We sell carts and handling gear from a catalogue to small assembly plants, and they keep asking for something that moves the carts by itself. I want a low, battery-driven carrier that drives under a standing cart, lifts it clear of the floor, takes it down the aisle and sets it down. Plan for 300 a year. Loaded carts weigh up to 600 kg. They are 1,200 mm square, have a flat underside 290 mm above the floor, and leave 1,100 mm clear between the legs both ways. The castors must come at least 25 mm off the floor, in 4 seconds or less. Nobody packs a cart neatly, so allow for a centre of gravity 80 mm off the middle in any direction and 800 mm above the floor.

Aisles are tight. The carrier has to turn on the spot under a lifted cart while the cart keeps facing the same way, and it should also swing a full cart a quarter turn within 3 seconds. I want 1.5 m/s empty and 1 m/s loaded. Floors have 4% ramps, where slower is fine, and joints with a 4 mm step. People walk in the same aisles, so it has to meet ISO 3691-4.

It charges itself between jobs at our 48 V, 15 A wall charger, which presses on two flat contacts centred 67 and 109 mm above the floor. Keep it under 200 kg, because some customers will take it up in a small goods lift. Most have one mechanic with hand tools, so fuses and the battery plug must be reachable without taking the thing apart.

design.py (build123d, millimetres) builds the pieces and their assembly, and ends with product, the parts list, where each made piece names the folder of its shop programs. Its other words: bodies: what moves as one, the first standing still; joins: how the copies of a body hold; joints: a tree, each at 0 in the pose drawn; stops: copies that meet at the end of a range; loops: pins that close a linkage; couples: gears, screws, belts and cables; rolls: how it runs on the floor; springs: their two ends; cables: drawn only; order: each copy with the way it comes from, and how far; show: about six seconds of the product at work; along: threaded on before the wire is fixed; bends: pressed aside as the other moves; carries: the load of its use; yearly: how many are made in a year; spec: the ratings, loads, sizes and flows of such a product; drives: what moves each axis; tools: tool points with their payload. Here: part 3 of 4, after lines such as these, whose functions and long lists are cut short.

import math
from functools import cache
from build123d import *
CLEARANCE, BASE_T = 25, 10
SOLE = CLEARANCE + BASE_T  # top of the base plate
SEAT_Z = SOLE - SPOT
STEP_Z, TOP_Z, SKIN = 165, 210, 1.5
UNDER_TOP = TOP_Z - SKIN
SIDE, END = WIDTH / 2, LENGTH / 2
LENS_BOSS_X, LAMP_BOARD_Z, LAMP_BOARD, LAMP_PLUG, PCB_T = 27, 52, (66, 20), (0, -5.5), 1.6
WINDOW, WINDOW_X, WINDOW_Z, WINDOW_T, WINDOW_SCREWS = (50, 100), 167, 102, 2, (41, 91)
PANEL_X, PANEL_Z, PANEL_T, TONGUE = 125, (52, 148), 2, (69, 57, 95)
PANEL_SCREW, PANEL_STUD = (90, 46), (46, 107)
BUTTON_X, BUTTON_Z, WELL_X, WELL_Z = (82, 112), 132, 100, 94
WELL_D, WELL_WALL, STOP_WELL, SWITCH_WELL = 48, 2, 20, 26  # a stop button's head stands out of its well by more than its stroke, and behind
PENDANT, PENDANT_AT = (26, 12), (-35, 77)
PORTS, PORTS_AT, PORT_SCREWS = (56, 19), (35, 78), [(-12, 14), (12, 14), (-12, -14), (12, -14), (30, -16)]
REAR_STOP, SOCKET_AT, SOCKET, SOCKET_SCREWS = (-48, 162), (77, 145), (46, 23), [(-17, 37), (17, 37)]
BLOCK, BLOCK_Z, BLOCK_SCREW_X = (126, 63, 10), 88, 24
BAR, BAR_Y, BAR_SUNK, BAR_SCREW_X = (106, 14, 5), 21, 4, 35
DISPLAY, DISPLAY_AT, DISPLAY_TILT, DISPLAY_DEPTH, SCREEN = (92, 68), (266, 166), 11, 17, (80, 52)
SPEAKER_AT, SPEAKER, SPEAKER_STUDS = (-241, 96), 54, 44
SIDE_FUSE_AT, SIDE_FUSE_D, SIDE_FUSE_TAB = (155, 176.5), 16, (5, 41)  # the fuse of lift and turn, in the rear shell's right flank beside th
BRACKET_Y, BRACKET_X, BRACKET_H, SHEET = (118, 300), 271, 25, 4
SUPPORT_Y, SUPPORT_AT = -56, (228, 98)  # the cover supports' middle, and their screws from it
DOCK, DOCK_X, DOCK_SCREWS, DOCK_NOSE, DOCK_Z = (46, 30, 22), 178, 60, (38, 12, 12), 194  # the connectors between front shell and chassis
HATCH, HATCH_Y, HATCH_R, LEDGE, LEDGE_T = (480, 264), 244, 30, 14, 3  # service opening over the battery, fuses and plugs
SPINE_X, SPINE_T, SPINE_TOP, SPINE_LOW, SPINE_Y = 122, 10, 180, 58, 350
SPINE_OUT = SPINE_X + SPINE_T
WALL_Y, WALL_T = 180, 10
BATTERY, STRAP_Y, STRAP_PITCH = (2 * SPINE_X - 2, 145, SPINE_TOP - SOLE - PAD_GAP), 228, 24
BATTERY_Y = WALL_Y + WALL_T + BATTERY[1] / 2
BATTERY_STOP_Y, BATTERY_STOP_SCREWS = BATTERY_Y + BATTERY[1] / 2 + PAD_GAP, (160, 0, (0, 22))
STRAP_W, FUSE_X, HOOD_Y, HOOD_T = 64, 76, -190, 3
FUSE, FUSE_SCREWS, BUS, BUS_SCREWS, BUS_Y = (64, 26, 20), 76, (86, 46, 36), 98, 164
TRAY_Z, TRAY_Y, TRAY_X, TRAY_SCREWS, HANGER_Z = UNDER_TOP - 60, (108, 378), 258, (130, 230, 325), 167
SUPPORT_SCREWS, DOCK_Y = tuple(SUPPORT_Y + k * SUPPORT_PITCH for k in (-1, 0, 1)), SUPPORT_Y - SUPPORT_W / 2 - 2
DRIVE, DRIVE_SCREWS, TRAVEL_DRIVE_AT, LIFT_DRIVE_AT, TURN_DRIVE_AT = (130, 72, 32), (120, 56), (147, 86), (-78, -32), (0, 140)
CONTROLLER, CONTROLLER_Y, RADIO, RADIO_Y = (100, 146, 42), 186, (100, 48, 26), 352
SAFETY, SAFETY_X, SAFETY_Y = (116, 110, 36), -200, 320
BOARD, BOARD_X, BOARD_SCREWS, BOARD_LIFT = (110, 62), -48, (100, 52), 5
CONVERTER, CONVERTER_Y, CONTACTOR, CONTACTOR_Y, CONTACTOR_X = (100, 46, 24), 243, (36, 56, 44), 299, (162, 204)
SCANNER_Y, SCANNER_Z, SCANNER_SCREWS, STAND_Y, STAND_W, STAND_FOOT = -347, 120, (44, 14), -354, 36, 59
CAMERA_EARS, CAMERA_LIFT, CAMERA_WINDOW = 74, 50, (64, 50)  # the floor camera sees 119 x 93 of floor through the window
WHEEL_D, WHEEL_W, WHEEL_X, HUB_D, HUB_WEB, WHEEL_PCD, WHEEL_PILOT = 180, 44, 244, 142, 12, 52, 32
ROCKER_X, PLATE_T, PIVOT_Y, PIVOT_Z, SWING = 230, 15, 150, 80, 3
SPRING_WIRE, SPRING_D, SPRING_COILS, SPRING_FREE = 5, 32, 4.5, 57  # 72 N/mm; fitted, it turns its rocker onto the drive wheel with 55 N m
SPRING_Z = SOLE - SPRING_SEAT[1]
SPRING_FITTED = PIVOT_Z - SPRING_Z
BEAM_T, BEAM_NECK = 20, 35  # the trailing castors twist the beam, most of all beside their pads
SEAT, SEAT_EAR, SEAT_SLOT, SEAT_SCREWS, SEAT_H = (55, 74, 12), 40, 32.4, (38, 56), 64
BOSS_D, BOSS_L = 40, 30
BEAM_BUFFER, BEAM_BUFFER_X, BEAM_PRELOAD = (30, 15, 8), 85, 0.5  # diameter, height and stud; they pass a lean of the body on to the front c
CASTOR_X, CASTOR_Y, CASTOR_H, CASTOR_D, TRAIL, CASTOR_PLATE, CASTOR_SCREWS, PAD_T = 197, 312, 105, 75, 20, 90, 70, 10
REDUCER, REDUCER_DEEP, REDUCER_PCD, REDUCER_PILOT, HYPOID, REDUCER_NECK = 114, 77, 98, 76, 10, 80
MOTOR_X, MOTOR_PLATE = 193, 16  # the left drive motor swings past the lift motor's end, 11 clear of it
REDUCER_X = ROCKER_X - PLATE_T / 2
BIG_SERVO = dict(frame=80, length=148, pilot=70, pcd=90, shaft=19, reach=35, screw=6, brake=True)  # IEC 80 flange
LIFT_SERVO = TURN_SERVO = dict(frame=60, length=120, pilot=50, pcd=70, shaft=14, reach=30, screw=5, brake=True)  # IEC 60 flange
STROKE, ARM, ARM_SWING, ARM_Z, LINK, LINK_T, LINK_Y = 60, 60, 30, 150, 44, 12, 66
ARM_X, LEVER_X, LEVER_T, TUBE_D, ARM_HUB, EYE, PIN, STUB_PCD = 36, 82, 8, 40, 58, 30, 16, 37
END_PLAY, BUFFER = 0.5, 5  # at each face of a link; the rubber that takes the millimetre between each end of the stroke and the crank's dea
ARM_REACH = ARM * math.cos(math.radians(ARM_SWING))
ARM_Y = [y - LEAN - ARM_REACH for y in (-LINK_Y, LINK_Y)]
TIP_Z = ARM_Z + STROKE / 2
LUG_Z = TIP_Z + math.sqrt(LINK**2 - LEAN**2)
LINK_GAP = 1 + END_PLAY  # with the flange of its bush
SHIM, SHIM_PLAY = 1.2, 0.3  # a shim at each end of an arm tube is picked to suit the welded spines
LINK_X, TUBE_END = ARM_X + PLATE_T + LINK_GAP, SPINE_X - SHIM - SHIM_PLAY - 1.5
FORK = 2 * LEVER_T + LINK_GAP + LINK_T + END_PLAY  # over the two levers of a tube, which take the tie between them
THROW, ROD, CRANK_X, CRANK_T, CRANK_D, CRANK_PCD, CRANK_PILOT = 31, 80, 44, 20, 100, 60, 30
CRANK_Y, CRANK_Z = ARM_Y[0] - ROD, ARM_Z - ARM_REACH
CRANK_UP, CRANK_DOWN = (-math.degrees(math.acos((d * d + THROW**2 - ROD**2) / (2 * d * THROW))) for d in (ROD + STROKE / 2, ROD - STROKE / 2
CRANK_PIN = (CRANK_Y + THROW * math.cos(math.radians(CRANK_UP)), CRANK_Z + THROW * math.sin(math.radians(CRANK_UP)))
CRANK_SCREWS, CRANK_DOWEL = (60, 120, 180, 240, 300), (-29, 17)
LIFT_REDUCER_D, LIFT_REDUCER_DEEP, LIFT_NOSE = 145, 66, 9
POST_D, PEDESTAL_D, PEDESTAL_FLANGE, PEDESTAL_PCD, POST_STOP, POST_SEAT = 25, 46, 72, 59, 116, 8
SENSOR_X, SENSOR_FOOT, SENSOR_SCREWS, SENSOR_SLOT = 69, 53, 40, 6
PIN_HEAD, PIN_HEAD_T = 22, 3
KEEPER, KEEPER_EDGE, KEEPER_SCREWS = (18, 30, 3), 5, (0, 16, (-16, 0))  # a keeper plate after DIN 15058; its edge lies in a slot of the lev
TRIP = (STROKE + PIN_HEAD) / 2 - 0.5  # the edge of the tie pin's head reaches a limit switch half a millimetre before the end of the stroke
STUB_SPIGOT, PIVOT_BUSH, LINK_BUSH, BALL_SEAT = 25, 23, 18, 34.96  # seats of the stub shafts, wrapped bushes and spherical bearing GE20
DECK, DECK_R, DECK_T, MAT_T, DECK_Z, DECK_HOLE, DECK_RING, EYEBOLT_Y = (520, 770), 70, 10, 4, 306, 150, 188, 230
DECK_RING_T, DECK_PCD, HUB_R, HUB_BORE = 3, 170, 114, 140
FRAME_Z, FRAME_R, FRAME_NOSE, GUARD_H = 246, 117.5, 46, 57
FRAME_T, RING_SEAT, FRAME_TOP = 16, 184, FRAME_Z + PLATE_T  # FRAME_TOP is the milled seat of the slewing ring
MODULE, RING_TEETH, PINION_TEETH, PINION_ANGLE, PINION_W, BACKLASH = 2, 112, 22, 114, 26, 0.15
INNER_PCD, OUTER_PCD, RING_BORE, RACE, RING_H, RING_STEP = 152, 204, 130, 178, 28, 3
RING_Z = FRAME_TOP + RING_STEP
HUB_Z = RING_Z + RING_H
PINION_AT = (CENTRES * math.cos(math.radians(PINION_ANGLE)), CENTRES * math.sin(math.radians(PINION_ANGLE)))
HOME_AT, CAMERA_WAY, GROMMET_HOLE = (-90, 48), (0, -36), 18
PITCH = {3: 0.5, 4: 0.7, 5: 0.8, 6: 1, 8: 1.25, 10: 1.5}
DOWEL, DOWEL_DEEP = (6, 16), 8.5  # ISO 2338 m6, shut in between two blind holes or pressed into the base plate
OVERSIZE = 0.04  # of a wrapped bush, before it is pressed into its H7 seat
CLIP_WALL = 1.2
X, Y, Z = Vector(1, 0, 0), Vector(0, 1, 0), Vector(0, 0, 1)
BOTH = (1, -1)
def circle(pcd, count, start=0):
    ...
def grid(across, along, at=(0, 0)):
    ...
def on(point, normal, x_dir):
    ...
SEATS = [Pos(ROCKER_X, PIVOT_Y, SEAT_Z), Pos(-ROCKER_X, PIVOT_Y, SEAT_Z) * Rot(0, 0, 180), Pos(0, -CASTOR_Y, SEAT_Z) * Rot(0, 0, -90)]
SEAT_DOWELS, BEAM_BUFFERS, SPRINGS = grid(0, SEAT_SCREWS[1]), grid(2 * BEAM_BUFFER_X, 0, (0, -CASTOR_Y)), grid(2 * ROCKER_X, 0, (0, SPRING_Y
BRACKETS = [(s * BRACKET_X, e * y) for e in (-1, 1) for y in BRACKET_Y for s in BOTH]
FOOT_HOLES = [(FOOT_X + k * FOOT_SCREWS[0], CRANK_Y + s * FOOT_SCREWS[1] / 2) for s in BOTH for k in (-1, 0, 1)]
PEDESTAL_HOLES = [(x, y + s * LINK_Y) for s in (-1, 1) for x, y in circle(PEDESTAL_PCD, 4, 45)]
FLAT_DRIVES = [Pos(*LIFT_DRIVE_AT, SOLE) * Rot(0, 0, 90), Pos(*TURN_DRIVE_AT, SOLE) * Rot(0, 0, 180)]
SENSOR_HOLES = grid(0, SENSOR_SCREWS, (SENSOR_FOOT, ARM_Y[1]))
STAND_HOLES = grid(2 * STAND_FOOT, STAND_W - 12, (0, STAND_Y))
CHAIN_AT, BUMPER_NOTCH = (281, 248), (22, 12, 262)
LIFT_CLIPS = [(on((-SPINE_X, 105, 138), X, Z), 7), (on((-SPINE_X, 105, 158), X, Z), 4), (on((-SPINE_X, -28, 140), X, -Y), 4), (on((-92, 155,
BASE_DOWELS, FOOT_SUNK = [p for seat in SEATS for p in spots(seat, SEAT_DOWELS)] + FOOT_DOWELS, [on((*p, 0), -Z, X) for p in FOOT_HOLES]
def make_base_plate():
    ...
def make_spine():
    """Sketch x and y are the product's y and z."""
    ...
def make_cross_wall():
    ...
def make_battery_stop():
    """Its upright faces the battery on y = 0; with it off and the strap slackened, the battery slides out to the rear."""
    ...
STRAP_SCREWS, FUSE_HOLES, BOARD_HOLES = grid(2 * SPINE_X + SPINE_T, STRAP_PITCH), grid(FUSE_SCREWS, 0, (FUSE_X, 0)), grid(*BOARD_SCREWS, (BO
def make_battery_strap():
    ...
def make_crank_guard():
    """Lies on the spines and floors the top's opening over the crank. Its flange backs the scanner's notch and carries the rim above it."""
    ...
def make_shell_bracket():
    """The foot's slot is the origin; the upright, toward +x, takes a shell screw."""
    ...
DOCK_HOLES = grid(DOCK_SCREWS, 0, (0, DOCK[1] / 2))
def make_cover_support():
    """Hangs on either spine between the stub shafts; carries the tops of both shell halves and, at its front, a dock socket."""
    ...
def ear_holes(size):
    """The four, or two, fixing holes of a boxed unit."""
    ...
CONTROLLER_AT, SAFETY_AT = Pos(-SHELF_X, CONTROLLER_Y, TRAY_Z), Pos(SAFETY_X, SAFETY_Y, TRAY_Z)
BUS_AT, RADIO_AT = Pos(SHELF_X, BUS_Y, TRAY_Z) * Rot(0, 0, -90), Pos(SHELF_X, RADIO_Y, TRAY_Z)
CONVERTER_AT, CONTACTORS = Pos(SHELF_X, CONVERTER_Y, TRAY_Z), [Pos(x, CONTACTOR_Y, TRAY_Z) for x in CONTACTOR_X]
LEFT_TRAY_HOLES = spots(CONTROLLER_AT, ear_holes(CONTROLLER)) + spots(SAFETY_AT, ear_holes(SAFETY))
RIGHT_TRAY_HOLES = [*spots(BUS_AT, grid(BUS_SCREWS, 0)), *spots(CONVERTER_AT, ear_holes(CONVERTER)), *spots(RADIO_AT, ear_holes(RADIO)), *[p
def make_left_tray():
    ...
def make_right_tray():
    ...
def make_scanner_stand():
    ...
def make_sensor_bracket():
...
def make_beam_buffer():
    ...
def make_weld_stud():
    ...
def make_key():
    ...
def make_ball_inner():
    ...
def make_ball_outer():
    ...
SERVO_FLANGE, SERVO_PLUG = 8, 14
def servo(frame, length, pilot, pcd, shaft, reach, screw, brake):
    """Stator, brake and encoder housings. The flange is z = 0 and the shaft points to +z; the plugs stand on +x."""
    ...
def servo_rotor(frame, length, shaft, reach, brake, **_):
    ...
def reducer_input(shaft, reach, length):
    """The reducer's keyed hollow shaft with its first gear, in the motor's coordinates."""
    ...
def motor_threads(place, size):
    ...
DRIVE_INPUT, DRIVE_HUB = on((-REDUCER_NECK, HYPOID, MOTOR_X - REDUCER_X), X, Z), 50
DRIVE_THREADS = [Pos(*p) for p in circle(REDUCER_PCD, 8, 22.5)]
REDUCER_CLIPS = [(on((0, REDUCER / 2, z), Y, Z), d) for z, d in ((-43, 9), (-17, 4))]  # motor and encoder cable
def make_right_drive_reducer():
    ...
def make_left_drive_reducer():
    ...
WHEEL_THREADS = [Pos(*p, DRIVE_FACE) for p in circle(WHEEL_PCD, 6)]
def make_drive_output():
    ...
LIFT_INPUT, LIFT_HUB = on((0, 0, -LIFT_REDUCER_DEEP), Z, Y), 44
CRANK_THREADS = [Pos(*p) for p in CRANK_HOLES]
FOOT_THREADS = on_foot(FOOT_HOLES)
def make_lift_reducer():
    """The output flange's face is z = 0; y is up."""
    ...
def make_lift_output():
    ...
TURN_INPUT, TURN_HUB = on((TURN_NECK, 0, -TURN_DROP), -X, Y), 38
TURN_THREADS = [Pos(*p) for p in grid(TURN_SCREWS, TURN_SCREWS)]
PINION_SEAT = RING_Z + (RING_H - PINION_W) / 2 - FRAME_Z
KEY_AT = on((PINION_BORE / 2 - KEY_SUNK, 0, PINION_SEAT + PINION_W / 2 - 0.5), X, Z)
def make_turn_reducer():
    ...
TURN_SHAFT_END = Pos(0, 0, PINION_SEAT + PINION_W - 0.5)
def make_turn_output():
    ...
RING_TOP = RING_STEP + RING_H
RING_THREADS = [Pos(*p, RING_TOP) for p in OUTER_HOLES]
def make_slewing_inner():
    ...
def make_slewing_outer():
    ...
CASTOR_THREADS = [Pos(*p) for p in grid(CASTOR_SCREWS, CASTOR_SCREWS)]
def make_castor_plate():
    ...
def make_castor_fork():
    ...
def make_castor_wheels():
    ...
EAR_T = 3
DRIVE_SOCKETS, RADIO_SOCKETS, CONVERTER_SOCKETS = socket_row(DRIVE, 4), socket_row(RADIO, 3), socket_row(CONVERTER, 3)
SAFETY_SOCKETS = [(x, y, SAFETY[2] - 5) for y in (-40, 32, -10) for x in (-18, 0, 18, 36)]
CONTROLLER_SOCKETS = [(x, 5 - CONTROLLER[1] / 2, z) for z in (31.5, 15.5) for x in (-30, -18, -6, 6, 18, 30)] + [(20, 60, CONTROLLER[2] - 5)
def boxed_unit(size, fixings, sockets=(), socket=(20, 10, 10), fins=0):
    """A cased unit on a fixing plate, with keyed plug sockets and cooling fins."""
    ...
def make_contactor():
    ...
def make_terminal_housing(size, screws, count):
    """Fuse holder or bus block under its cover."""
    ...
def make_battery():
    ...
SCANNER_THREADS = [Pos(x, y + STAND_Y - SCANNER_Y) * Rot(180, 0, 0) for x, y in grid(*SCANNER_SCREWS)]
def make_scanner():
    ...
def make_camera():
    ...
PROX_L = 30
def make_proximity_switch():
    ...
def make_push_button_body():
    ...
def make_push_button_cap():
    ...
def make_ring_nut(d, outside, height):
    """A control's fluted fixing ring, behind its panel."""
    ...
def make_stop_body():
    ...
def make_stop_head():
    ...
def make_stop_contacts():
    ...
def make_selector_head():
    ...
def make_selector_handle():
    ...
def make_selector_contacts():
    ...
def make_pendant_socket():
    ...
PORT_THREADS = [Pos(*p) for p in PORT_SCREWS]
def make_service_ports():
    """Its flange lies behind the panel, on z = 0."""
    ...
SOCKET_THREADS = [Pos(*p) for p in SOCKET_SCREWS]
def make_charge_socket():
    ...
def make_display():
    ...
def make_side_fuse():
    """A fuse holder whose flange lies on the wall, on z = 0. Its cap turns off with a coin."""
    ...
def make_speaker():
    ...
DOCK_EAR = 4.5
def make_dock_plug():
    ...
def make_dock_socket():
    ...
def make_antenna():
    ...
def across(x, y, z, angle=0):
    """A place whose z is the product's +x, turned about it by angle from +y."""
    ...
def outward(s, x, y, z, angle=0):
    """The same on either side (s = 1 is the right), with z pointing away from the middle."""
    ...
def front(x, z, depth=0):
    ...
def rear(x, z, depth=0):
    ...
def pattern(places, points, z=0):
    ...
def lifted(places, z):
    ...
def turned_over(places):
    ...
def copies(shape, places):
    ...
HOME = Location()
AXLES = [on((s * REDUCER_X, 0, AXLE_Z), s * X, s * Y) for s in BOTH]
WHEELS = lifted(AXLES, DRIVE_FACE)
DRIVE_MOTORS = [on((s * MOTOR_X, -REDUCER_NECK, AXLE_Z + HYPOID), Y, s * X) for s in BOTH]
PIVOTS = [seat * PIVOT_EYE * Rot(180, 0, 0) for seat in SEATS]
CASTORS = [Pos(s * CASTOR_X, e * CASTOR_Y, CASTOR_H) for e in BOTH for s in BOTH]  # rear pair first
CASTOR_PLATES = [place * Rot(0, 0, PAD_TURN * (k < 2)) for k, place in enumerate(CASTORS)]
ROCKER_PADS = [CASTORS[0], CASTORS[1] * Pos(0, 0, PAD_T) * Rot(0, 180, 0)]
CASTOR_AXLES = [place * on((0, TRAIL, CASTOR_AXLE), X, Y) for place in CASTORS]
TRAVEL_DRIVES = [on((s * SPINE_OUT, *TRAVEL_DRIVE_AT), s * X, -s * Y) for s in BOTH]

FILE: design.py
DRIVES = TRAVEL_DRIVES + FLAT_DRIVES
CLIPS_AT = [(axle * place, d) for axle in AXLES for place, d in REDUCER_CLIPS] + LIFT_CLIPS

LIFT_REDUCER_AT, CRANK_AT = across(CRANK_X, CRANK_Y, CRANK_Z), across(CRANK_X, CRANK_Y, CRANK_Z, CRANK_UP)
LIFT_MOTOR = LIFT_REDUCER_AT * LIFT_INPUT
CRANK_PIN_AT = CRANK_AT * Pos(THROW, 0)
LEVER_TIPS = [(y + STROKE / 2, CRANK_Z) for y in ARM_Y]
ARM_TIPS = [(y + ARM_REACH, TIP_Z) for y in ARM_Y]
LUG_EYES = [(y, LUG_Z) for y in (-LINK_Y, LINK_Y)]
heading = lambda a, b: math.degrees(math.atan2(b[1] - a[1], b[0] - a[0]))
ROD_AT = across(ROD_X, *CRANK_PIN, heading(CRANK_PIN, LEVER_TIPS[0]))
TIE_AT = across(LEVER_X + LEVER_T + LINK_GAP, *LEVER_TIPS[0])
LEVERS = [across(x, y, ARM_Z, ARM_SWING - 90) for y in ARM_Y for x in (LEVER_X, LEVER_X + FORK - LEVER_T)]
STUBS = [outward(s, SPINE_OUT, y, ARM_Z) * Rot(180, 0, 0) for y in ARM_Y for s in BOTH]
LINKS = [outward(s, LINK_X, *tip, heading(tip, eye)) for tip, eye in zip(ARM_TIPS, LUG_EYES) for s in BOTH]
LINK_PINS = [outward(s, ARM_X, *p) for p in ARM_TIPS + LUG_EYES for s in BOTH]
LEVER_PIN_AT, TIE_PIN_AT = across(ROD_X - END_PLAY, *LEVER_TIPS[0], ARM_SWING - 90), across(LEVER_X, *LEVER_TIPS[1])
KEEPER_AT = LEVER_PIN_AT * Pos(0, 0, LEVER_GRIP)
LINK_BUSHES = turned_over([*pattern(LINKS, [(0, 0), (LINK, 0)]), *pattern([TIE_AT], [(0, 0), (2 * LINK_Y, 0)])]) + [ROD_AT * Pos(ROD, 0, LINK_T)]
PEDESTALS = [Pos(0, y, SEAT_Z) for y, _ in LUG_EYES]
POSTS = lifted(PEDESTALS, PEDESTAL_STEP - BUFFER)
LIMITS = [on((LEVER_X - PIN_HEAD_T - 1.5, ARM_Y[1] + s * TRIP, CRANK_Z), X, Y) for s in BOTH]
FLOOR_CAMERA = Pos(0, 0, SOLE + CAMERA_LIFT + EAR_T) * Rot(180, 0, 0)

FRAME, SLEW = Pos(0, 0, FRAME_Z), Pos(0, 0, FRAME_TOP)

TURN_REDUCER_AT = Pos(*PINION_AT, FRAME_Z)
TURN_MOTOR = TURN_REDUCER_AT * TURN_INPUT
TURN_OUTPUT_AT = TURN_REDUCER_AT * Rot(0, 0, PINION_ANGLE + 180 - 180 / PINION_TEETH)
HOME_SWITCH = Pos(*HOME_AT, RING_Z - 1.5)

PANEL_BACK = SKIN + PANEL_T
BUTTONS = [front(x, BUTTON_Z, SKIN) for x in (-BUTTON_X[1], -BUTTON_X[0], *BUTTON_X)]
STOP_WELLS = [front(-WELL_X, WELL_Z, PANEL_BACK), rear(*REAR_STOP, SKIN)]
STOPS = lifted(STOP_WELLS, -STOP_WELL)
SWITCH_WELL_AT = front(WELL_X, WELL_Z, PANEL_BACK)
SELECTOR = SWITCH_WELL_AT * Pos(0, 0, -SWITCH_WELL) * Rot(0, 0, -90)
PORTS_PLACE, SOCKET_PLACE, BLOCK_PLACE = front(*PORTS_AT, PANEL_BACK), rear(*SOCKET_AT, SKIN), rear(0, BLOCK_Z, BLOCK[2])
WINDOWS = [end(s * WINDOW_X, WINDOW_Z) for end in (front, rear) for s in BOTH]
ANTENNAS = turned_over(WINDOWS[::2])
DISPLAY_PLACE = across(SIDE - SKIN, *DISPLAY_AT) * Rot(-DISPLAY_TILT, 0, 0) * Pos(0, 0, -DISPLAY_DEPTH)
SPEAKER_PLACE = on((SIDE - SKIN, *SPEAKER_AT), -X, Y)
SIDE_FUSE_PLACE = across(SIDE, *SIDE_FUSE_AT)
DOCK_SOCKETS = [Pos(s * DOCK_X, DOCK_Y, DOCK_Z) for s in BOTH]
DOCK_PLUGS = [place * Rot(0, 0, 180) for place in DOCK_SOCKETS]
STUDS = [*turned_over([front(s * PANEL_STUD[0], PANEL_STUD[1], SKIN) for s in BOTH]), *pattern([SPEAKER_PLACE], grid(SPEAKER_STUDS, SPEAKER_STUDS)), *turned_over(pattern(DOCK_PLUGS, DOCK_HOLES, UNDER_TOP - DOCK_Z))]
STUD_SEATS = lifted(STUDS[:2], PANEL_T) + lifted(STUDS[2:], EAR_T)
BRACKET_PLACES = [Pos(x, y, SOLE + SKIN * (abs(y) == BRACKET_Y[0])) * Rot(0, 0, 180 * (x < 0)) for x, y in BRACKETS]
SHELL_SCREWS = [place * on((SIDE - BRACKET_X, 0, BRACKET_H), X, Y) for place in BRACKET_PLACES]
TOP_SCREWS = [Pos(s * SUPPORT_AT[0], SUPPORT_Y + e * SUPPORT_AT[1], TOP_Z) for e in (-1, 1) for s in BOTH]
SCANNER_AT, BATTERY_AT, STRAP_AT = Pos(0, SCANNER_Y, SCANNER_Z), Pos(0, BATTERY_Y, SOLE), Pos(0, STRAP_Y, SPINE_TOP)
FUSE_AT, BOARD_AT = STRAP_AT * Pos(FUSE_X, 0, SHEET), STRAP_AT * Pos(BOARD_X, 0, SHEET + BOARD_LIFT)
BATTERY_STOP_AT, TERMINAL_PLACES = Pos(0, BATTERY_STOP_Y, SOLE), turned_over(pattern([BLOCK_PLACE], grid(2 * BAR_SCREW_X, 2 * BAR_Y)))
HOOD_AT, DECK_RING_AT = Pos(0, HOOD_Y, SPINE_TOP), Pos(0, 0, DECK_Z + DECK_T)

cap = lambda m, length: make_screw("ISO4762", m, length)
button = lambda m, length: make_screw("ISO7380", m, length)
sunk = lambda m, length: make_screw("ISO10642", m, length)

if __name__ == "__main__":
    assembly = Compound(children=[
        # chassis
        Pos(0, 0, CLEARANCE) * make_base_plate(),  # Base plate-1
        *copies(make_spine(), [across(x, 0, 0) for x in (SPINE_X, -SPINE_OUT)]),  # Spine
        on((0, WALL_Y + WALL_T, SOLE), -Y, X) * make_cross_wall(),  # Cross wall-1
        BATTERY_STOP_AT * make_battery_stop(),  # Battery stop-1
        *copies(make_wheel_guard(), [HOME, Rot(0, 0, 180)]),  # Wheel guard
        *copies(make_shell_bracket(), BRACKET_PLACES),  # Shell bracket
        *copies(cap(6, 12), lifted(BRACKET_PLACES, SHEET) + pattern([BATTERY_STOP_AT], grid(*BATTERY_STOP_SCREWS), SHEET)),  # Bracket screw
        *copies(make_cover_support(), [Pos(0, SUPPORT_Y) * Rot(0, 0, a) for a in (0, 180)]),  # Cover support
        HOME * make_right_tray(),  # Right tray-1
        HOME * make_left_tray(),  # Left tray-1
        *copies(cap(5, 12), [outward(s, SPINE_OUT + SHEET, y, HANGER_Z) for s in BOTH for y in TRAY_SCREWS + SUPPORT_SCREWS]),  # Hanger screw
        *copies(make_bumper(), [Pos(0, 0, SOLE) * Rot(0, 0, a) for a in (180, 0)]),  # Bumper
        Pos(*CHAIN_AT, CLEARANCE) * Rot(180, 0, 0) * button(5, 8),  # Earthing screw-1
        # suspension
        *copies(make_pivot_seat(), SEATS),  # Pivot seat
        *copies(cap(8, 20), pattern(SEATS, grid(*SEAT_SCREWS), SEAT[2])),  # Seat screw
        *copies(make_pivot_pin(), PIVOTS),  # Pivot pin
        *copies(make_pivot_boss(), lifted(PIVOTS, (SEAT[0] - BOSS_L) / 2)),  # Pivot boss
        *copies(make_ring(20, PIVOT_BUSH + OVERSIZE, BOSS_L), lifted(PIVOTS, (SEAT[0] - BOSS_L) / 2)),  # Pivot bush
        *copies(make_ring(20.2, 36, 1), [p * Pos(0, 0, SEAT[0] / 2 - 0.5 + s * (SEAT_SLOT - 1) / 2) for p in PIVOTS for s in BOTH]),  # Thrust washer
        *copies(make_circlip(20), [*lifted(PIVOTS, SEAT[0] + 0.15), CRANK_PIN_AT * Pos(0, 0, BALL_Z + BALL_W + 0.15)]),  # Pivot circlip
        *copies(make_rocker_arm(), [across(s * ROCKER_X - PLATE_T / 2, 0, 0) for s in BOTH]),  # Rocker arm
        *copies(make_ring(SPRING_D - 2 * SPRING_WIRE, SPRING_D, SPRING_FITTED), pattern([HOME], SPRINGS, SPRING_Z)),  # Rocker spring
        on((0, BEAM_T / 2 - CASTOR_Y, 0), -Y, X) * make_castor_beam(),  # Castor beam-1
        *copies(make_beam_buffer(), pattern([HOME], BEAM_BUFFERS, SOLE)),  # Beam buffer
        *copies(make_rocker_pad(), ROCKER_PADS),  # Rocker pad
        *copies(make_castor_pad(), CASTOR_PLATES[2:]),  # Castor pad
        *copies(make_castor_plate(), CASTOR_PLATES),  # Castor plate
        *copies(make_castor_fork(), CASTORS),  # Castor fork
        *copies(make_castor_wheels(), CASTOR_AXLES),  # Castor wheels
        *copies(cap(8, 20), pattern(CASTOR_PLATES, grid(CASTOR_SCREWS, CASTOR_SCREWS), PAD_T)),  # Castor screw
        # travel drives
        AXLES[0] * make_right_drive_reducer(),  # Right drive reducer-1
        AXLES[1] * make_left_drive_reducer(),  # Left drive reducer-1
        *copies(make_drive_output(), AXLES),  # Drive reducer output
        *copies(reducer_input(BIG_SERVO["shaft"], BIG_SERVO["reach"], DRIVE_HUB), DRIVE_MOTORS),  # Drive reducer input
        *copies(button(8, 25), pattern(AXLES, circle(REDUCER_PCD, 8, 22.5), PLATE_T)),  # Reducer screw
        *copies(servo(**BIG_SERVO), DRIVE_MOTORS),  # Drive motor
        *copies(servo_rotor(**BIG_SERVO), DRIVE_MOTORS),  # Drive motor rotor
        *copies(cap(6, 20), lifted([p for m in DRIVE_MOTORS for p in motor_threads(m, BIG_SERVO)], SERVO_FLANGE)),  # Drive motor screw
        *copies(make_wheel_hub(), WHEELS),  # Wheel hub
        *copies(make_tyre(), WHEELS),  # Tyre
        *copies(cap(8, 25), pattern(WHEELS, circle(WHEEL_PCD, 6), HUB_WEB)),  # Wheel screw
        # lift
        LIFT_REDUCER_AT * make_lift_reducer(),  # Lift reducer-1
        CRANK_AT * make_lift_output(),  # Lift reducer output-1
        LIFT_MOTOR * reducer_input(LIFT_SERVO["shaft"], LIFT_SERVO["reach"], LIFT_HUB),  # Lift reducer input-1
        LIFT_MOTOR * servo(**LIFT_SERVO),  # Lift motor-1
        LIFT_MOTOR * servo_rotor(**LIFT_SERVO),  # Lift motor rotor-1
        *copies(cap(5, 16), lifted(motor_threads(LIFT_MOTOR, LIFT_SERVO) + motor_threads(TURN_MOTOR, TURN_SERVO), SERVO_FLANGE)),  # Servo screw
        *copies(sunk(10, 25), turned_over(pattern([HOME], FOOT_HOLES, CLEARANCE))),  # Foot screw
        CRANK_AT * make_crank(),  # Crank-1
        CRANK_PIN_AT * make_crank_pin(),  # Crank pin-1
        *copies(sunk(8, 30), pattern([CRANK_AT], CRANK_HOLES, CRANK_T)),  # Crank screw
        *copies(make_dowel(), lifted([CRANK_AT * Pos(*CRANK_DOWEL), *pattern([SLEW], INNER_DOWELS), *pattern([HOME], BASE_DOWELS, SEAT_Z), *pattern([HOME], DECK_DOWELS, DECK_Z)], -DOWEL[1] / 2)),  # Dowel
        ROD_AT * Pos(0, 0, LINK_T / 2) * make_ball_inner(),  # Rod bearing ball-1
        ROD_AT * Pos(0, 0, LINK_T / 2) * make_ball_outer(),  # Rod bearing ring-1
        ROD_AT * make_connecting_rod(),  # Connecting rod-1
        TIE_AT * make_tie_bar(),  # Tie bar-1
        *copies(make_arm_tube(), [across(0, y, ARM_Z) for y in ARM_Y]),  # Arm tube
        *copies(make_lift_arm(), [outward(s, ARM_X, y, ARM_Z, ARM_SWING) for y in ARM_Y for s in BOTH]),  # Lift arm
        *copies(make_lift_lever(), [LEVERS[0], *LEVERS[2:]]),  # Lift lever
        LEVERS[1] * make_keeper_lever(),  # Keeper lever-1
        *copies(make_flanged_bush(20, PIVOT_BUSH, 21.5, 30), [outward(s, TUBE_END, y, ARM_Z) for y in ARM_Y for s in BOTH]),  # Arm bush
        *copies(make_ring(20.1, 28, SHIM), lifted(STUBS, SPINE_T)),  # Arm shim
        *copies(make_stub_shaft(), STUBS),  # Stub shaft
        *copies(sunk(5, 12), turned_over(pattern(STUBS, circle(STUB_PCD, 4, 45), -STUB_FLANGE))),  # Stub screw
        *copies(make_lift_link(), LINKS),  # Lift link
        *copies(make_flanged_bush(PIN, LINK_BUSH, LINK_T, 24), LINK_BUSHES),  # Link bush
        *copies(make_link_pin(), LINK_PINS),  # Link pin
        LEVER_PIN_AT * make_lever_pin(),  # Lever pin-1
        KEEPER_AT * make_pin_keeper(),  # Pin keeper-1
        *copies(button(5, 10), pattern([KEEPER_AT], grid(*KEEPER_SCREWS), KEEPER[2])),  # Keeper screw
        TIE_PIN_AT * make_tie_pin(),  # Tie pin-1
        *copies(make_circlip(PIN), lifted(LINK_PINS, LINK_CLIP + 0.05) + lifted([TIE_PIN_AT], TIE_CLIP + 0.05)),  # Link circlip
        *copies(make_guide_pedestal(), PEDESTALS),  # Guide pedestal
        *copies(cap(6, 20), pattern([HOME], PEDESTAL_HOLES, SEAT_Z + PEDESTAL_T)),  # Pedestal screw
        *copies(make_ring(POST_D, 28 + OVERSIZE, 25), [p * Pos(0, 0, z) for p in PEDESTALS for z in (PEDESTAL_STEP + 1, PEDESTAL_H - 26)]),  # Guide bush
        *copies(make_guide_post(), POSTS),  # Guide post
        *copies(make_ring(POST_D + 1, 38, BUFFER), lifted(PEDESTALS, PEDESTAL_H)),  # Landing buffer
        *copies(make_ring(POST_D, STOP_WASHER[0], BUFFER), POSTS),  # Top buffer
        *copies(make_stop_washer(), turned_over(POSTS)),  # Stop washer
        *copies(sunk(10, 25), pattern([SLEW], [(0, y) for y, _ in LUG_EYES]) + lifted(turned_over(POSTS), STOP_WASHER[1])),  # Post screw
        Pos(0, ARM_Y[1], SOLE) * make_sensor_bracket(),  # Sensor bracket-1
        *copies(cap(5, 12), pattern([HOME], SENSOR_HOLES + STAND_HOLES, SOLE + SHEET)),  # Base screw
        *copies(make_proximity_switch(), [*LIMITS, HOME_SWITCH]),  # Proximity switch
        *copies(make_nut(8, 13, 4), [*[across(x, p.position.Y, CRANK_Z) for x in (SENSOR_X - 4, SENSOR_X + SHEET) for p in LIMITS], Pos(*HOME_AT, FRAME_Z - 4)]),  # Switch nut
        # frame and deck
        FRAME * make_frame_plate(),  # Frame plate-1
        *copies(make_frame_lug(), [across(x, *eye) for eye in LUG_EYES for x in (ARM_X, -ARM_X - PLATE_T)]),  # Frame lug
        FRAME * Pos(*CAMERA_WAY) * make_grommet(),  # Grommet-1
        FRAME * make_gear_guard(),  # Gear guard-1
        *copies(button(4, 8), [FRAME * p for p in lifted(GUARD_SCREWS, GUARD_PLAY + SKIN)]),  # Guard screw
        TURN_REDUCER_AT * make_turn_reducer(),  # Turn reducer-1
        TURN_OUTPUT_AT * make_turn_output(),  # Turn reducer output-1
        TURN_MOTOR * reducer_input(TURN_SERVO["shaft"], TURN_SERVO["reach"], TURN_HUB),  # Turn reducer input-1
        TURN_MOTOR * servo(**TURN_SERVO),  # Turn motor-1
        TURN_MOTOR * servo_rotor(**TURN_SERVO),  # Turn motor rotor-1
        *copies(sunk(6, 25), pattern([FRAME], TURN_HOLES, FRAME_T)),  # Turn reducer screw
        TURN_OUTPUT_AT * KEY_AT * make_key(),  # Pinion key-1
        TURN_OUTPUT_AT * Pos(0, 0, PINION_SEAT) * make_pinion(),  # Pinion-1
        TURN_OUTPUT_AT * Pos(0, 0, PINION_SEAT + PINION_W) * make_ring(6.6, 25, 2),  # Pinion washer-1
        TURN_OUTPUT_AT * Pos(0, 0, PINION_SEAT + PINION_W + 2) * cap(6, 16),  # Pinion screw-1
        SLEW * make_slewing_inner(),  # Slewing inner ring-1
        SLEW * make_slewing_outer(),  # Slewing gear ring-1
        *copies(cap(8, 30), pattern([SLEW], INNER_HOLES, RING_H - 9)),  # Slewing screw
        Pos(0, 0, HUB_Z) * make_deck_hub(),  # Deck hub-1
        *copies(sunk(8, 30), pattern([HOME], OUTER_HOLES, DECK_Z)),  # Hub screw
        Pos(0, 0, DECK_Z) * make_deck_plate(),  # Deck plate-1
        Pos(0, 0, DECK_Z + DECK_T) * make_deck_mat(),  # Deck mat-1
        DECK_RING_AT * make_deck_ring(),  # Deck ring-1
        *copies(sunk(8, 25), pattern([DECK_RING_AT], DECK_HOLES)),  # Deck screw
        *copies(sunk(3, 8), pattern([DECK_RING_AT], TRIM_HOLES, DECK_RING_T)),  # Ring screw
        # electrics
        *copies(boxed_unit(DRIVE, grid(*DRIVE_SCREWS), DRIVE_SOCKETS, (24, 10, 10), 9), DRIVES),  # Servo drive
        *copies(cap(4, 10), pattern(DRIVES, grid(*DRIVE_SCREWS), EAR_T)),  # Servo drive screw
        CONTROLLER_AT * boxed_unit(CONTROLLER, ear_holes(CONTROLLER), CONTROLLER_SOCKETS, (10, 10, 12), 7),  # Controller-1
        SAFETY_AT * boxed_unit(SAFETY, ear_holes(SAFETY), SAFETY_SOCKETS, (14, 10, 10)),  # Safety controller-1
        RADIO_AT * boxed_unit(RADIO, ear_holes(RADIO), RADIO_SOCKETS),  # Radio-1
        CONVERTER_AT * boxed_unit(CONVERTER, ear_holes(CONVERTER), CONVERTER_SOCKETS, fins=7),  # Converter-1
        *copies(make_contactor(), CONTACTORS),  # Contactor
        *copies(cap(4, 8), pattern([HOME], LEFT_TRAY_HOLES + RIGHT_TRAY_HOLES, TRAY_Z + EAR_T)),  # Tray screw
        *copies(make_standoff(3, 5.5, BOARD_LIFT, 4), pattern([STRAP_AT], BOARD_HOLES, SHEET)),  # Board standoff
        BOARD_AT * make_safety_board(),  # Safety board-1
        *copies(button(3, 5), pattern([BOARD_AT], grid(*BOARD_SCREWS), PCB_T)),  # Board screw
        BATTERY_AT * make_battery(),  # Battery-1
        STRAP_AT * make_battery_strap(),  # Battery strap-1
        *copies(make_battery_pad(), [*turned_over(pattern([STRAP_AT], grid(0, STRAP_PITCH))), BATTERY_STOP_AT * on((0, 0, 18), -Y, X)]),  # Battery pad
        HOOD_AT * make_crank_guard(),  # Crank guard-1
        *copies(cap(5, 12), pattern([STRAP_AT], STRAP_SCREWS, SHEET) + pattern([HOOD_AT], STRAP_SCREWS, HOOD_T)),  # Strap screw
        FUSE_AT * make_terminal_housing(FUSE, FUSE_SCREWS, 2),  # Main fuse-1
        BUS_AT * make_terminal_housing(BUS, BUS_SCREWS, 5),  # Bus block-1
        *copies(cap(4, 8), pattern([STRAP_AT], FUSE_HOLES, SHEET + EAR_T)),  # Fuse screw
        *copies(make_p_clip(9), [place for place, d in CLIPS_AT if d == 9]),  # Large cable clip
        *copies(make_p_clip(7), [place for place, d in CLIPS_AT if d == 7]),  # Medium cable clip
        *copies(make_p_clip(4), [place for place, d in CLIPS_AT if d == 4]),  # Small cable clip
        *copies(cap(4, 8), lifted([place for place, _ in CLIPS_AT], 2 * CLIP_WALL)),  # Clip screw
        Pos(0, STAND_Y, SOLE) * make_scanner_stand(),  # Scanner stand-1
        SCANNER_AT * make_scanner(),  # Scanner-1
        *copies(cap(4, 10), [SCANNER_AT * p for p in lifted(SCANNER_THREADS, SHEET)]),  # Scanner screw
        *copies(make_camera(), [FLOOR_CAMERA, SLEW]),  # Code camera
        *copies(make_standoff(4, 7, CAMERA_LIFT, 8), pattern([HOME], grid(CAMERA_EARS, 0), SOLE)),  # Camera pillar
        *copies(cap(4, 10), pattern([Pos(0, 0, SOLE + CAMERA_LIFT), SLEW], grid(CAMERA_EARS, 0), EAR_T)),  # Camera screw
        # shell
        HOME * make_front_wall(),  # Front wall-1
        Pos(0, 0, STEP_Z - SKIN) * make_step_plate(),  # Step plate-1
        *copies(make_riser(), [Pos(0, 0, (STEP_Z + TOP_Z) / 2) * Rot(0, a, 0) for a in (0, 180)]),  # Riser
        Pos(0, 0, UNDER_TOP) * make_front_top(),  # Front top-1
        HOME * make_rear_wall(),  # Rear wall-1
        Pos(0, 0, UNDER_TOP) * make_rear_top(),  # Rear top-1
        Pos(0, 0, UNDER_TOP - LEDGE_T) * make_lid_ledge(),  # Lid ledge-1
        Pos(0, 0, UNDER_TOP) * make_service_lid(),  # Service lid-1
        *copies(button(4, 5), pattern([HOME], LID_SCREWS, TOP_Z)),  # Lid screw
        DISPLAY_PLACE * make_display_well(),  # Display well-1
        DISPLAY_PLACE * Pos(0, 0, -SKIN) * make_display(),  # Display-1
        SIDE_FUSE_PLACE * make_side_fuse(),  # Side fuse-1
        SIDE_FUSE_PLACE * Pos(0, 0, -SKIN - 3) * make_nut(SIDE_FUSE_D, 20, 3),  # Side fuse nut-1
        *copies(button(4, 6), SHELL_SCREWS + TOP_SCREWS),  # Shell screw
        *copies(make_weld_stud(), STUDS),  # Weld stud
        *copies(make_ring(4.3, 9, 0.8), STUD_SEATS),  # Stud washer
        *copies(make_nut(4, 7, 3.2), lifted(STUD_SEATS, 0.8)),  # Stud nut
        SPEAKER_PLACE * make_speaker(),  # Speaker-1
        *copies(make_dock_plug(), DOCK_PLUGS),  # Dock plug
        *copies(make_dock_socket(), DOCK_SOCKETS),  # Dock socket

        *copies(cap(4, 8), turned_over(pattern(DOCK_SOCKETS, DOCK_HOLES, UNDER_TOP - SHEET - DOCK_EAR - DOCK_Z))),  # Dock screw
        *copies(make_radio_window(), WINDOWS),  # Radio window
        *copies(button(3, 6), pattern(WINDOWS, grid(*WINDOW_SCREWS), WINDOW_T)),  # Window screw
        *copies(make_clinch_nut(3), turned_over(pattern(WINDOWS, grid(*WINDOW_SCREWS), -SKIN))),  # Window nut
        *copies(make_antenna(), ANTENNAS),  # Antenna
        *copies(make_lamp_lens(), LAMPS),  # Lamp lens
        *copies(make_lamp_board(), lifted(LAMPS, LAMP_BOARD_Z - PCB_T)),  # Lamp board
        *copies(make_screw("TAPPING", 3, 9.5), turned_over(pattern(LAMPS, grid(2 * LENS_BOSS_X, 0), LAMP_BOARD_Z - PCB_T))),  # Lamp screw
        # controls
        front(0, 0, PANEL_BACK) * make_control_panel(),  # Control panel-1
        *copies(button(4, 6), [front(s * PANEL_SCREW[0], PANEL_SCREW[1]) for s in BOTH]),  # Panel screw
        *copies(make_clinch_nut(4), turned_over([front(*p, PANEL_BACK) for p in PANEL_THREADS])),  # Panel nut
        *copies(make_push_button_body(), BUTTONS),  # Push button
        *copies(make_nut(19, 22, 3), lifted(BUTTONS, -PANEL_T - 3)),  # Push button nut
        BUTTONS[0] * make_push_button_cap(),  # Red button cap-1
        BUTTONS[2] * make_push_button_cap(),  # Green button cap-1
        *copies(make_push_button_cap(), BUTTONS[1::2]),  # Steel button cap
        STOP_WELLS[0] * make_stop_well(),  # Front stop well-1
        STOP_WELLS[1] * make_stop_well(),  # Rear stop well-1
        *copies(make_stop_body(), STOPS),  # Stop button
        *copies(make_stop_head(), STOPS),  # Stop button head
        *copies(make_ring_nut(16, 20, 4), STOPS),  # Stop button nut
        *copies(make_stop_contacts(), STOPS),  # Stop button contacts
        SWITCH_WELL_AT * make_switch_well(),  # Switch well-1
        SELECTOR * make_selector_head(),  # Main switch-1
        SELECTOR * make_selector_handle(),  # Main switch handle-1
        SELECTOR * make_ring_nut(22, 28.6, 5),  # Main switch nut-1
        SELECTOR * make_selector_contacts(),  # Main switch contacts-1
        front(*PENDANT_AT, SKIN) * make_pendant_socket(),  # Pendant socket-1
        PORTS_PLACE * make_service_ports(),  # Service ports-1
        SOCKET_PLACE * make_charge_socket(),  # Charge socket-1
        *copies(button(3, 8), pattern([PORTS_PLACE], PORT_SCREWS, PANEL_T) + pattern([SOCKET_PLACE], SOCKET_SCREWS, SKIN)),  # Socket screw
        BLOCK_PLACE * make_block_carrier(),  # Block carrier-1
        BLOCK_PLACE * make_charging_block(),  # Charging block-1
        *copies(make_contact_bar(), pattern([BLOCK_PLACE], grid(0, 2 * BAR_Y), BLOCK[2] - BAR_SUNK)),  # Contact bar
        *copies(make_ring(*SLEEVE), lifted(TERMINAL_PLACES, -SLEEVE[2])),  # Terminal sleeve
        *copies(make_ring(4.3, 12, 1), TERMINAL_PLACES),  # Terminal washer
        *copies(cap(4, 12), lifted(TERMINAL_PLACES, 1)),  # Terminal screw
        *copies(sunk(5, 20), pattern([BLOCK_PLACE], grid(2 * BLOCK_SCREW_X, 0), BLOCK[2])),  # Block screw
        *copies(make_lock_nut(), turned_over(pattern([BLOCK_PLACE], grid(2 * BLOCK_SCREW_X, 0), -SKIN))),  # Block nut
    ])


# ================================================================ product
def one(name, *numbers):
    return [f"{name}-{n}" for n in numbers or (1,)]


def run(name, count, group=0):
    """The copies of the given group, where a piece's copies come in groups of count."""
    return one(name, *range(group * count + 1, (group + 1) * count + 1))


def xyz(place):
    return [round(v, 3) for v in (place.position if isinstance(place, Location) else place)]


def way(place):
    return xyz(place.z_axis.direction)


def tapped(places, m, depth, pitch=None, male=False):
    return [{"male": male, "d": m, "pitch": pitch or PITCH[m], "from": xyz(p), "to": xyz(p * Pos(0, 0, -depth))} for p in places]


def made(name, material, finish, **more):
    return {name: {"folder": name.lower().replace(" ", "_"), "material": material, "finish": finish, **more}}


def unit(bought, material, finish, grams, threads=None):
    return {"bought": bought, "material": material, "finish": finish, "grams": grams, **({"threads": threads} if threads else {})}


S235, S355, DC01, C45, CRMO, ALU = "mild steel S235", "structural steel S355", "steel DC01", "steel C45", "alloy steel 42CrMo4", "aluminium 6061-T6"
WHITE, BLACK, ZINC, BLACKENED, ANODISED = "#f1f0ea paint", "black paint", "zinc steel", "blackened steel", "#1d1d20 anodised"
DRIVE_RATIO, LIFT_RATIO, TURN_RATIO, GEAR_RATIO = 15, 300, 40, RING_TEETH / PINION_TEETH
DRIVE_MOTOR = "servo motor 48 V 750 W, 2.39 N m, 3000 rpm, 80 flange, with spring brake and SIL 2 sine-cosine encoder"
LIFT_MOTOR_NAME = "servo motor 48 V 400 W, 1.27 N m, 3000 rpm, 60 flange, with spring brake and encoder"
TURN_MOTOR_NAME = "servo motor 48 V 400 W, 1.27 N m, 3000 rpm, 60 flange, with spring brake and absolute encoder"
DRIVE_GEAR = f"right-angle wheel reducer {DRIVE_RATIO}:1, 110 N m, sealed, flange output on taper roller bearings for 6 kN"
LIFT_GEAR = f"two-stage cycloidal reducer {LIFT_RATIO}:1, size {LIFT_REDUCER_D}, 300 N m, 750 peak, sealed, on a foot, flange output for 15 kN and 800 N m"
TURN_GEAR = f"right-angle reducer {TURN_RATIO}:1, 50 N m, 100 peak, sealed, keyed shaft {PINION_BORE}"
SLEWING = f"four-point slewing bearing {RING_BORE} x 228 x {RING_TOP}, sealed, outer teeth module {MODULE} x {RING_TEETH}"
CASTOR = f"twin-wheel swivel castor {CASTOR_D}, polyurethane, plate {CASTOR_PLATE} x {CASTOR_PLATE}, 300 kg"
BALL, LINED = "spherical plain bearing GE20 20 x 35 x 16, maintenance-free", "mild steel strip with sintered bronze and PTFE lining"
PUSH = "stainless push button 19 mm, momentary, 1 NO + 1 NC 5 A, with a 24 V lamp"
STOP = "emergency stop button 16 mm, 30 mm head, twist release, 2 NC"
SWITCH = "selector switch 22 mm, on and off, maintained, 2 NO 10 A"
SIDE_FUSE = "panel fuse holder 30 A for 6.3 x 32 fuses, thread M16 x 1, finger-proof, with a 20 A fuse for at least 60 V DC"
DRAWER = "blind-mating drawer connector, 48 contacts of 5 A and one coaxial, in a hood in which it floats by 2"
drive_input_threads = motor_threads(DRIVE_INPUT, BIG_SERVO)
clip_threads = tapped([place for place, _ in REDUCER_CLIPS], 4, 8)
p_clip = lambda d: unit(f"nylon P-clip for a {d} mm cable, 10 wide, M4", "PA6", "black plastic", 0.8)

OUTSIDE_SCREWS = ("Window screw", "Socket screw", "Panel screw", "Shell screw", "Lid screw", "Block screw", "Ring screw")
pieces = {
    **made("Base plate", S355, WHITE), **made("Spine", S355, WHITE), **made("Cross wall", S355, WHITE), **made("Battery stop", S235, ZINC),
    **made("Wheel guard", DC01, BLACK), **made("Shell bracket", S235, ZINC), **made("Cover support", S235, BLACK),
    **made("Right tray", S235, ZINC), **made("Left tray", S235, ZINC), **made("Battery strap", S235, ZINC),
    **made("Crank guard", S235, BLACK), **made("Scanner stand", S355, BLACK), **made("Sensor bracket", S235, BLACK),
    **made("Pivot seat", C45, BLACKENED), **made("Pivot pin", CRMO, "bright steel"), **made("Rocker spring", "spring steel", BLACKENED),
    **made("Rocker arm", S355, BLACK), **made("Castor beam", S355, BLACK), **made("Rocker pad", S355, BLACK), **made("Castor pad", S355, BLACK), **made("Pivot boss", S355, BLACK),
    **made("Wheel hub", ALU, "aluminium"), **made("Tyre", "rubber", "#2b3136 rubber"),
    **made("Crank", C45, BLACKENED), **made("Crank pin", CRMO, "bright steel"), **made("Connecting rod", S355, BLACKENED), **made("Tie bar", S355, BLACKENED),
    **made("Arm tube", S355, BLACK), **made("Lift arm", S355, BLACK), **made("Lift lever", S355, BLACK), **made("Keeper lever", S355, BLACK), **made("Lift link", S355, BLACKENED), **made("Pin keeper", S235, ZINC),
    **made("Stub shaft", CRMO, "bright steel"), **made("Link pin", CRMO, "bright steel"), **made("Lever pin", CRMO, "bright steel"), **made("Tie pin", CRMO, "bright steel"),
    **made("Guide pedestal", ALU, ANODISED), **made("Guide post", "hardened shaft steel", BLACKENED), **made("Stop washer", C45, BLACKENED),
    **made("Frame plate", S355, BLACK, threads=tapped([Pos(*HOME_AT, FRAME_T)], 8, FRAME_T, 1)), **made("Frame lug", S355, BLACK), **made("Gear guard", DC01, BLACK),
    **made("Pinion", "case-hardening steel 16MnCr5", "bright steel"),
    **made("Deck hub", ALU, ANODISED), **made("Deck ring", ALU, "aluminium"), **made("Deck plate", S355, BLACK), **made("Deck mat", "rubber NBR", "#2a292d rubber"),
    **made("Front wall", DC01, WHITE), **made("Step plate", DC01, WHITE), **made("Riser", DC01, WHITE), **made("Front top", DC01, WHITE),
    **made("Rear wall", DC01, WHITE), **made("Rear top", DC01, WHITE), **made("Display well", DC01, WHITE), **made("Lid ledge", S235, WHITE), **made("Service lid", DC01, WHITE),
    **made("Block carrier", DC01, WHITE), **made("Control panel", DC01, BLACK), **made("Switch well", S235, BLACK),
    **made("Front stop well", S235, BLACK, folder="stop_well"), **made("Rear stop well", S235, WHITE, folder="stop_well"),
    **made("Radio window", "acrylic", "#14202a plastic"), **made("Lamp lens", "PC", "#2ff0a4 plastic"),
    **made("Charging block", "phenolic laminate", "black plastic"), **made("Contact bar", "copper", "copper"),
    **made("Lamp board", "FR4", "white plastic"), **made("Safety board", "FR4", "green plastic"),
    "Right drive reducer": unit(DRIVE_GEAR, "aluminium", "dark grey paint", 2600, tapped(DRIVE_THREADS, 8, 13) + tapped(drive_input_threads, 6, 14) + clip_threads),
    "Left drive reducer": unit(DRIVE_GEAR, "aluminium", "dark grey paint", 2600, tapped(DRIVE_THREADS, 8, 13) + tapped(motor_threads(on((REDUCER_NECK, HYPOID, MOTOR_X - REDUCER_X), -X, Z), BIG_SERVO), 6, 14) + clip_threads),
    "Drive reducer output": unit(DRIVE_GEAR, "steel", "bright steel", 1700, tapped(WHEEL_THREADS, 8, 16)),
    "Drive reducer input": unit(DRIVE_GEAR, "steel", "bright steel", 200),
    "Drive motor": unit(DRIVE_MOTOR, "aluminium", BLACK, 2300), "Drive motor rotor": unit(DRIVE_MOTOR, "steel", "bright steel", 900),
    "Lift reducer": unit(LIFT_GEAR, "cast iron", "dark grey paint", 5600, tapped(motor_threads(LIFT_INPUT, LIFT_SERVO), 5, 12) + tapped(FOOT_THREADS, 10, 19)),
    "Lift reducer output": unit(LIFT_GEAR, "steel", "bright steel", 1200, tapped(CRANK_THREADS, 8, 16)),
    "Lift reducer input": unit(LIFT_GEAR, "steel", "bright steel", 110),
    "Lift motor": unit(LIFT_MOTOR_NAME, "aluminium", BLACK, 1150), "Lift motor rotor": unit(LIFT_MOTOR_NAME, "steel", "bright steel", 400),
    "Turn reducer": unit(TURN_GEAR, "aluminium", BLACK, 1200, tapped(TURN_THREADS, 6, 13) + tapped(motor_threads(TURN_INPUT, TURN_SERVO), 5, 12)),
    "Turn reducer output": unit(TURN_GEAR, "steel", "bright steel", 420, tapped([TURN_SHAFT_END], 6, 16)),
    "Turn reducer input": unit(TURN_GEAR, "steel", "bright steel", 110),
    "Turn motor": unit(TURN_MOTOR_NAME, "aluminium", BLACK, 1150), "Turn motor rotor": unit(TURN_MOTOR_NAME, "steel", "bright steel", 400),
    "Slewing inner ring": unit(SLEWING, "bearing steel", BLACKENED, 2450), "Slewing gear ring": unit(SLEWING, "bearing steel", BLACKENED, 2950, tapped(RING_THREADS, 8, 19)),
    "Castor plate": unit(CASTOR, "steel", ZINC, 600, tapped(CASTOR_THREADS, 8, 10)), "Castor fork": unit(CASTOR, "steel", ZINC, 450),
    "Castor wheels": unit(CASTOR, "polyurethane", "#8a2a1e plastic", 450),
    "Rod bearing ball": unit(BALL, "bearing steel", "bright steel", 35), "Rod bearing ring": unit(BALL, "bearing steel", BLACKENED, 31),
    "Pivot bush": unit("wrapped composite bush 20 x 23 x 30", LINED, "tin-plated steel", 22.8),
    "Guide bush": unit("wrapped composite bush 25 x 28 x 25", LINED, "tin-plated steel", 23.4),
    "Arm bush": unit("flanged composite bush 20 x 23 x 21.5, flange 30", LINED, "tin-plated steel", 19.6),
    "Link bush": unit("flanged composite bush 16 x 18 x 12, flange 24", LINED, "tin-plated steel", 6.3),
    "Thrust washer": unit("bronze thrust washer 20 x 36 x 1", "bronze", "bronze", 6),
    "Arm shim": unit(f"shim ring DIN 988 20 x 28 x {SHIM}, picked from 0.3 to 2.5", "spring steel", "bright steel", 2.8),
    "Beam buffer": unit("polyurethane buffer 30 x 15, 90 Shore A, with an M6 x 8 stud", "TPU", "#c9a23a rubber", 20, tapped([HOME], 6, BEAM_BUFFER[2], male=True)),
    "Pivot circlip": unit("shaft circlip DIN 471 20 x 1.2, groove 19 x 1.3", "spring steel", "blackened spring steel", 1.3) | {"flexible": True},
    "Link circlip": unit("shaft circlip DIN 471 16 x 1, groove 15.2 x 1.1", "spring steel", "blackened spring steel", 0.8) | {"flexible": True},
    "Pinion key": unit(f"parallel key DIN6885 A {KEY_W} x {KEY_W} x {KEY_L}, steel C45", C45, "bright steel", 5.8),
    "Pinion washer": unit("large washer M6, 25 x 2", "steel", ZINC, 7),
    "Landing buffer": unit("rubber washer 26 x 38 x 5, 70 Shore A", "rubber NBR", "black rubber", 3.9), "Top buffer": unit("rubber washer 25 x 32 x 5, 70 Shore A", "rubber NBR", "black rubber", 2),
    "Battery pad": unit("self-adhesive closed-cell foam strip 10 x 6, 200 long, faced with polyethylene slip film", "foam", "black rubber", 1.8),
    "Grommet": unit("split rubber cable bush for an 18 mm hole and a 4 mm cable", "rubber NBR", "black rubber", 6),
    "Large cable clip": p_clip(9), "Medium cable clip": p_clip(7), "Small cable clip": p_clip(4),
    "Terminal sleeve": unit("brass spacer 4.3 x 7 x 6", "brass", "brass", 1.2), "Terminal washer": unit("large washer DIN 9021 M4, 12 x 1, brass", "brass", "brass", 0.8),
    "Camera pillar": unit(f"male-female hexagon standoff M4 x {CAMERA_LIFT} + 8, 7 across flats, brass", "brass", "brass", 18, tapped([HOME], 4, 8, male=True) + tapped([Pos(0, 0, CAMERA_LIFT)], 4, 8)),
    "Board standoff": unit(f"brass board pillar M3 x {BOARD_LIFT}, with a 4 mm stud", "brass", "brass", 1.1, tapped([HOME], 3, 4, male=True) + tapped([Pos(0, 0, BOARD_LIFT)], 3, BOARD_LIFT - 1)),
    "Weld stud": unit("weld stud M4 x 10, ISO 13918 PT, steel 4.8, copper plated", S235, "copper plated steel", 0.9, tapped([Pos(0, 0, 10)], 4, 8, male=True)),
    "Bumper": unit("safety edge 13 x 13, self-adhesive, 24 V, two normally closed channels", "rubber EPDM", "black rubber", 160),
    "Battery": unit("lithium iron phosphate battery pack 48 V 20 Ah, 100 A peak, steel case, with a disconnect contactor on an enable loop, self-resetting over-current trip, thermistor, charge gauge and CAN", "steel", "#2d4f8a paint", 11000),
    "Main fuse": unit("covered holder with a MIDI fuse 58 V 60 A, and a 5 A in-line fuse on its output", "PA6", "black plastic", 60),
    "Bus block": unit("covered two-pole distribution block 125 A with two blade fuses 58 V, 30 A each, and a third way that is led out to a fuse elsewhere", "PA6", "grey plastic", 160),
    "Side fuse": unit(SIDE_FUSE, "PA6", "black plastic", 14, tapped([HOME], SIDE_FUSE_D, 14, 1, male=True)),
    "Side fuse nut": unit(SIDE_FUSE, "PA6", "black plastic", 0.5, tapped([Pos(0, 0, 3)], SIDE_FUSE_D, 3, 1)),
    "Contactor": unit("sealed DC contactor 48 V 100 A, coil 24 V 3 W, with a mirror contact and terminal boots", "PA6", "dark grey plastic", 190),
    "Converter": unit("DC-DC converter 48 V to 24 V, 120 W, fused, with an output diode", "aluminium", "aluminium", 260),
    "Servo drive": unit("servo drive 48 V 20 A, 60 A peak, CANopen, 24 V logic supply, quick-stop input, two-channel safe torque off, two-channel safe brake output, brake chopper, inrush limiter", "aluminium", "dark grey paint", 420),
    "Controller": unit("AGV navigation controller 24 V 12 W with inertial sensor, CAN, Ethernet and I/O", "aluminium", "dark grey paint", 800),
    "Safety controller": unit("programmable safety controller 24 V 6 W, PL e, 20 inputs with test pulses, safe speed and direction from two encoders, 6 safe outputs of 2 A, 6 signal outputs, coded plugs", "PC", "#e6c319 plastic", 350),
    "Radio": unit("Wi-Fi client 24 V 4 W", "aluminium", "grey paint", 180),
    "Antenna": unit("self-adhesive Wi-Fi antenna 2.4 and 5 GHz", "PET", "black plastic", 3),
    "Scanner": unit("safety laser scanner 24 V 5 W, PL d, 270 degrees, Ethernet, two OSSD outputs, four sets of protective and warning fields on two antivalent input pairs, with brass inserts", "PC", "black plastic", 450, tapped(SCANNER_THREADS, 4, 9)),
    "Code camera": unit("code reading camera 24 V 3 W with ring light, Ethernet", "aluminium", BLACK, 110),
    "Proximity switch": unit("inductive proximity switch M8 x 1 x 30, 3 mm range, 24 V PNP", "brass", "nickel", 10, tapped([HOME], 8, PROX_L, 1, male=True)),
    "Display": unit("3.5 inch serial touch display 24 V 2 W, with adhesive rim", "glass", "#cfdcff plastic", 70),
    "Speaker": unit("loudspeaker 54 x 54 x 20, 8 ohm, 3 W", "ABS", "black plastic", 60),
    "Push button": unit(PUSH, "stainless steel 304", "stainless steel", 21.6, tapped([HOME], 19, 16, 1, male=True)),
    "Push button nut": unit(PUSH, "nickel brass", "nickel", 4.2, tapped([Pos(0, 0, 3)], 19, 3, 1)),
    "Steel button cap": unit(PUSH, "stainless steel 304", "stainless steel", 3.6),
    "Red button cap": unit(PUSH, "PC", "#ff4a22 plastic", 1), "Green button cap": unit(PUSH, "PC", "#3cff9a plastic", 1),
    "Stop button": unit(STOP, "pa6", "black plastic", 5, tapped([HOME], 16, 9.5, 1, male=True)), "Stop button head": unit(STOP, "pa6", "red plastic", 6),
    "Stop button nut": unit(STOP, "pa6", "grey plastic", 1.5, tapped([Pos(0, 0, -WELL_WALL)], 16, 4, 1)), "Stop button contacts": unit(STOP, "pa6", "grey plastic", 5),
    "Main switch": unit(SWITCH, "pa6", "grey plastic", 12, tapped([HOME], 22, 16, 1.5, male=True)), "Main switch handle": unit(SWITCH, "pa6", "black plastic", 7),
    "Main switch nut": unit(SWITCH, "pa6", "grey plastic", 2.5, tapped([Pos(0, 0, -WELL_WALL)], 22, 5, 1.5)), "Main switch contacts": unit(SWITCH, "pa6", "grey plastic", 20),
    "Dock plug": unit(f"plug of a {DRAWER}", "PA6", "black plastic", 45), "Dock socket": unit(f"socket of a {DRAWER}", "PA6", "black plastic", 45),
    "Pendant socket": unit("snap-in two-pole panel socket 24 V 5 A, for a hand-held rescue battery", "PA6", "light grey plastic", 6),
    "Service ports": unit("panel coupler with USB, HDMI and RJ45 sockets, with brass inserts", "ABS", "white plastic", 35, tapped(PORT_THREADS, 3, 6)),
    "Charge socket": unit("two-pole battery connector 50 A, finger-proof, on a panel flange with brass inserts", "PC", "#1d3f8f plastic", 55, tapped(SOCKET_THREADS, 3, 6)),
    **{name: {"bought": size, **({"finish": "stainless steel"} if name in OUTSIDE_SCREWS else {})} for size, names in {
        "ISO4762 M4x8": ["Tray screw", "Fuse screw", "Clip screw", "Dock screw"], "ISO4762 M4x10": ["Servo drive screw", "Scanner screw", "Camera screw"], "ISO4762 M4x12": ["Terminal screw"],
        "ISO4762 M5x12": ["Hanger screw", "Base screw", "Strap screw"], "ISO4762 M5x16": ["Servo screw"],
        "ISO4762 M6x12": ["Bracket screw"], "ISO4762 M6x16": ["Pinion screw"], "ISO4762 M6x20": ["Drive motor screw", "Pedestal screw"],
        "ISO4762 M8x20": ["Seat screw", "Castor screw"], "ISO4762 M8x25": ["Wheel screw"], "ISO4762 M8x30": ["Slewing screw"],
        "ISO7380 M3x5": ["Board screw"], "ISO7380 M3x6": ["Window screw"], "ISO7380 M3x8": ["Socket screw"], "ISO7380 M4x6": ["Panel screw", "Shell screw"], "ISO7380 M4x8": ["Guard screw"],
        "ISO7380 M4x5": ["Lid screw"], "ISO7380 M5x8": ["Earthing screw"], "ISO7380 M5x10": ["Keeper screw"], "ISO7380 M8x25": ["Reducer screw"],
        "ISO10642 M3x8": ["Ring screw"], "ISO10642 M5x12": ["Stub screw"], "ISO10642 M5x20": ["Block screw"], "ISO10642 M6x25": ["Turn reducer screw"], "ISO10642 M8x25": ["Deck screw"], "ISO10642 M8x30": ["Crank screw", "Hub screw"],
        "ISO10642 M10x25": ["Post screw", "Foot screw"], "TAPPING 2.9x9.5": ["Lamp screw"], "ISO2338 6x16": ["Dowel"],
        "ISO4032 M4": ["Stud nut"], "ISO7040 M5": ["Block nut"], "CLINCH M3": ["Window nut"], "CLINCH M4": ["Panel nut"], "ISO4035 M8x1": ["Switch nut"], "ISO7089 M4": ["Stud washer"],
    }.items() for name in names},
}

SIDES, ENDS = ("right", "left"), ("front", "rear")
CASTOR_NAMES = [f"{e} {s} castor" for e in ENDS[::-1] for s in SIDES]
LINK_NAMES = [f"{e} {s} link" for e in ENDS for s in SIDES]
CASTOR_BASES = ["right rocker", "left rocker", "beam", "beam"]
BUTTON_CAPS = {"halt button": "Red button cap-1", "reset button": "Steel button cap-1", "start button": "Green button cap-1", "brake button": "Steel button cap-2"}
BASE_PINS = one("Dowel", *range(4, 4 + len(BASE_DOWELS)))
DECK_PINS = one("Dowel", 4 + len(BASE_DOWELS), 5 + len(BASE_DOWELS))
DOCK_STUDS = (7, 8, 9, 10)
FORKS = [["Lift lever-1", "Keeper lever-1"], one("Lift lever", 2, 3)]
CASTOR_PADS = [*run("Rocker pad", 2), *run("Castor pad", 2)]
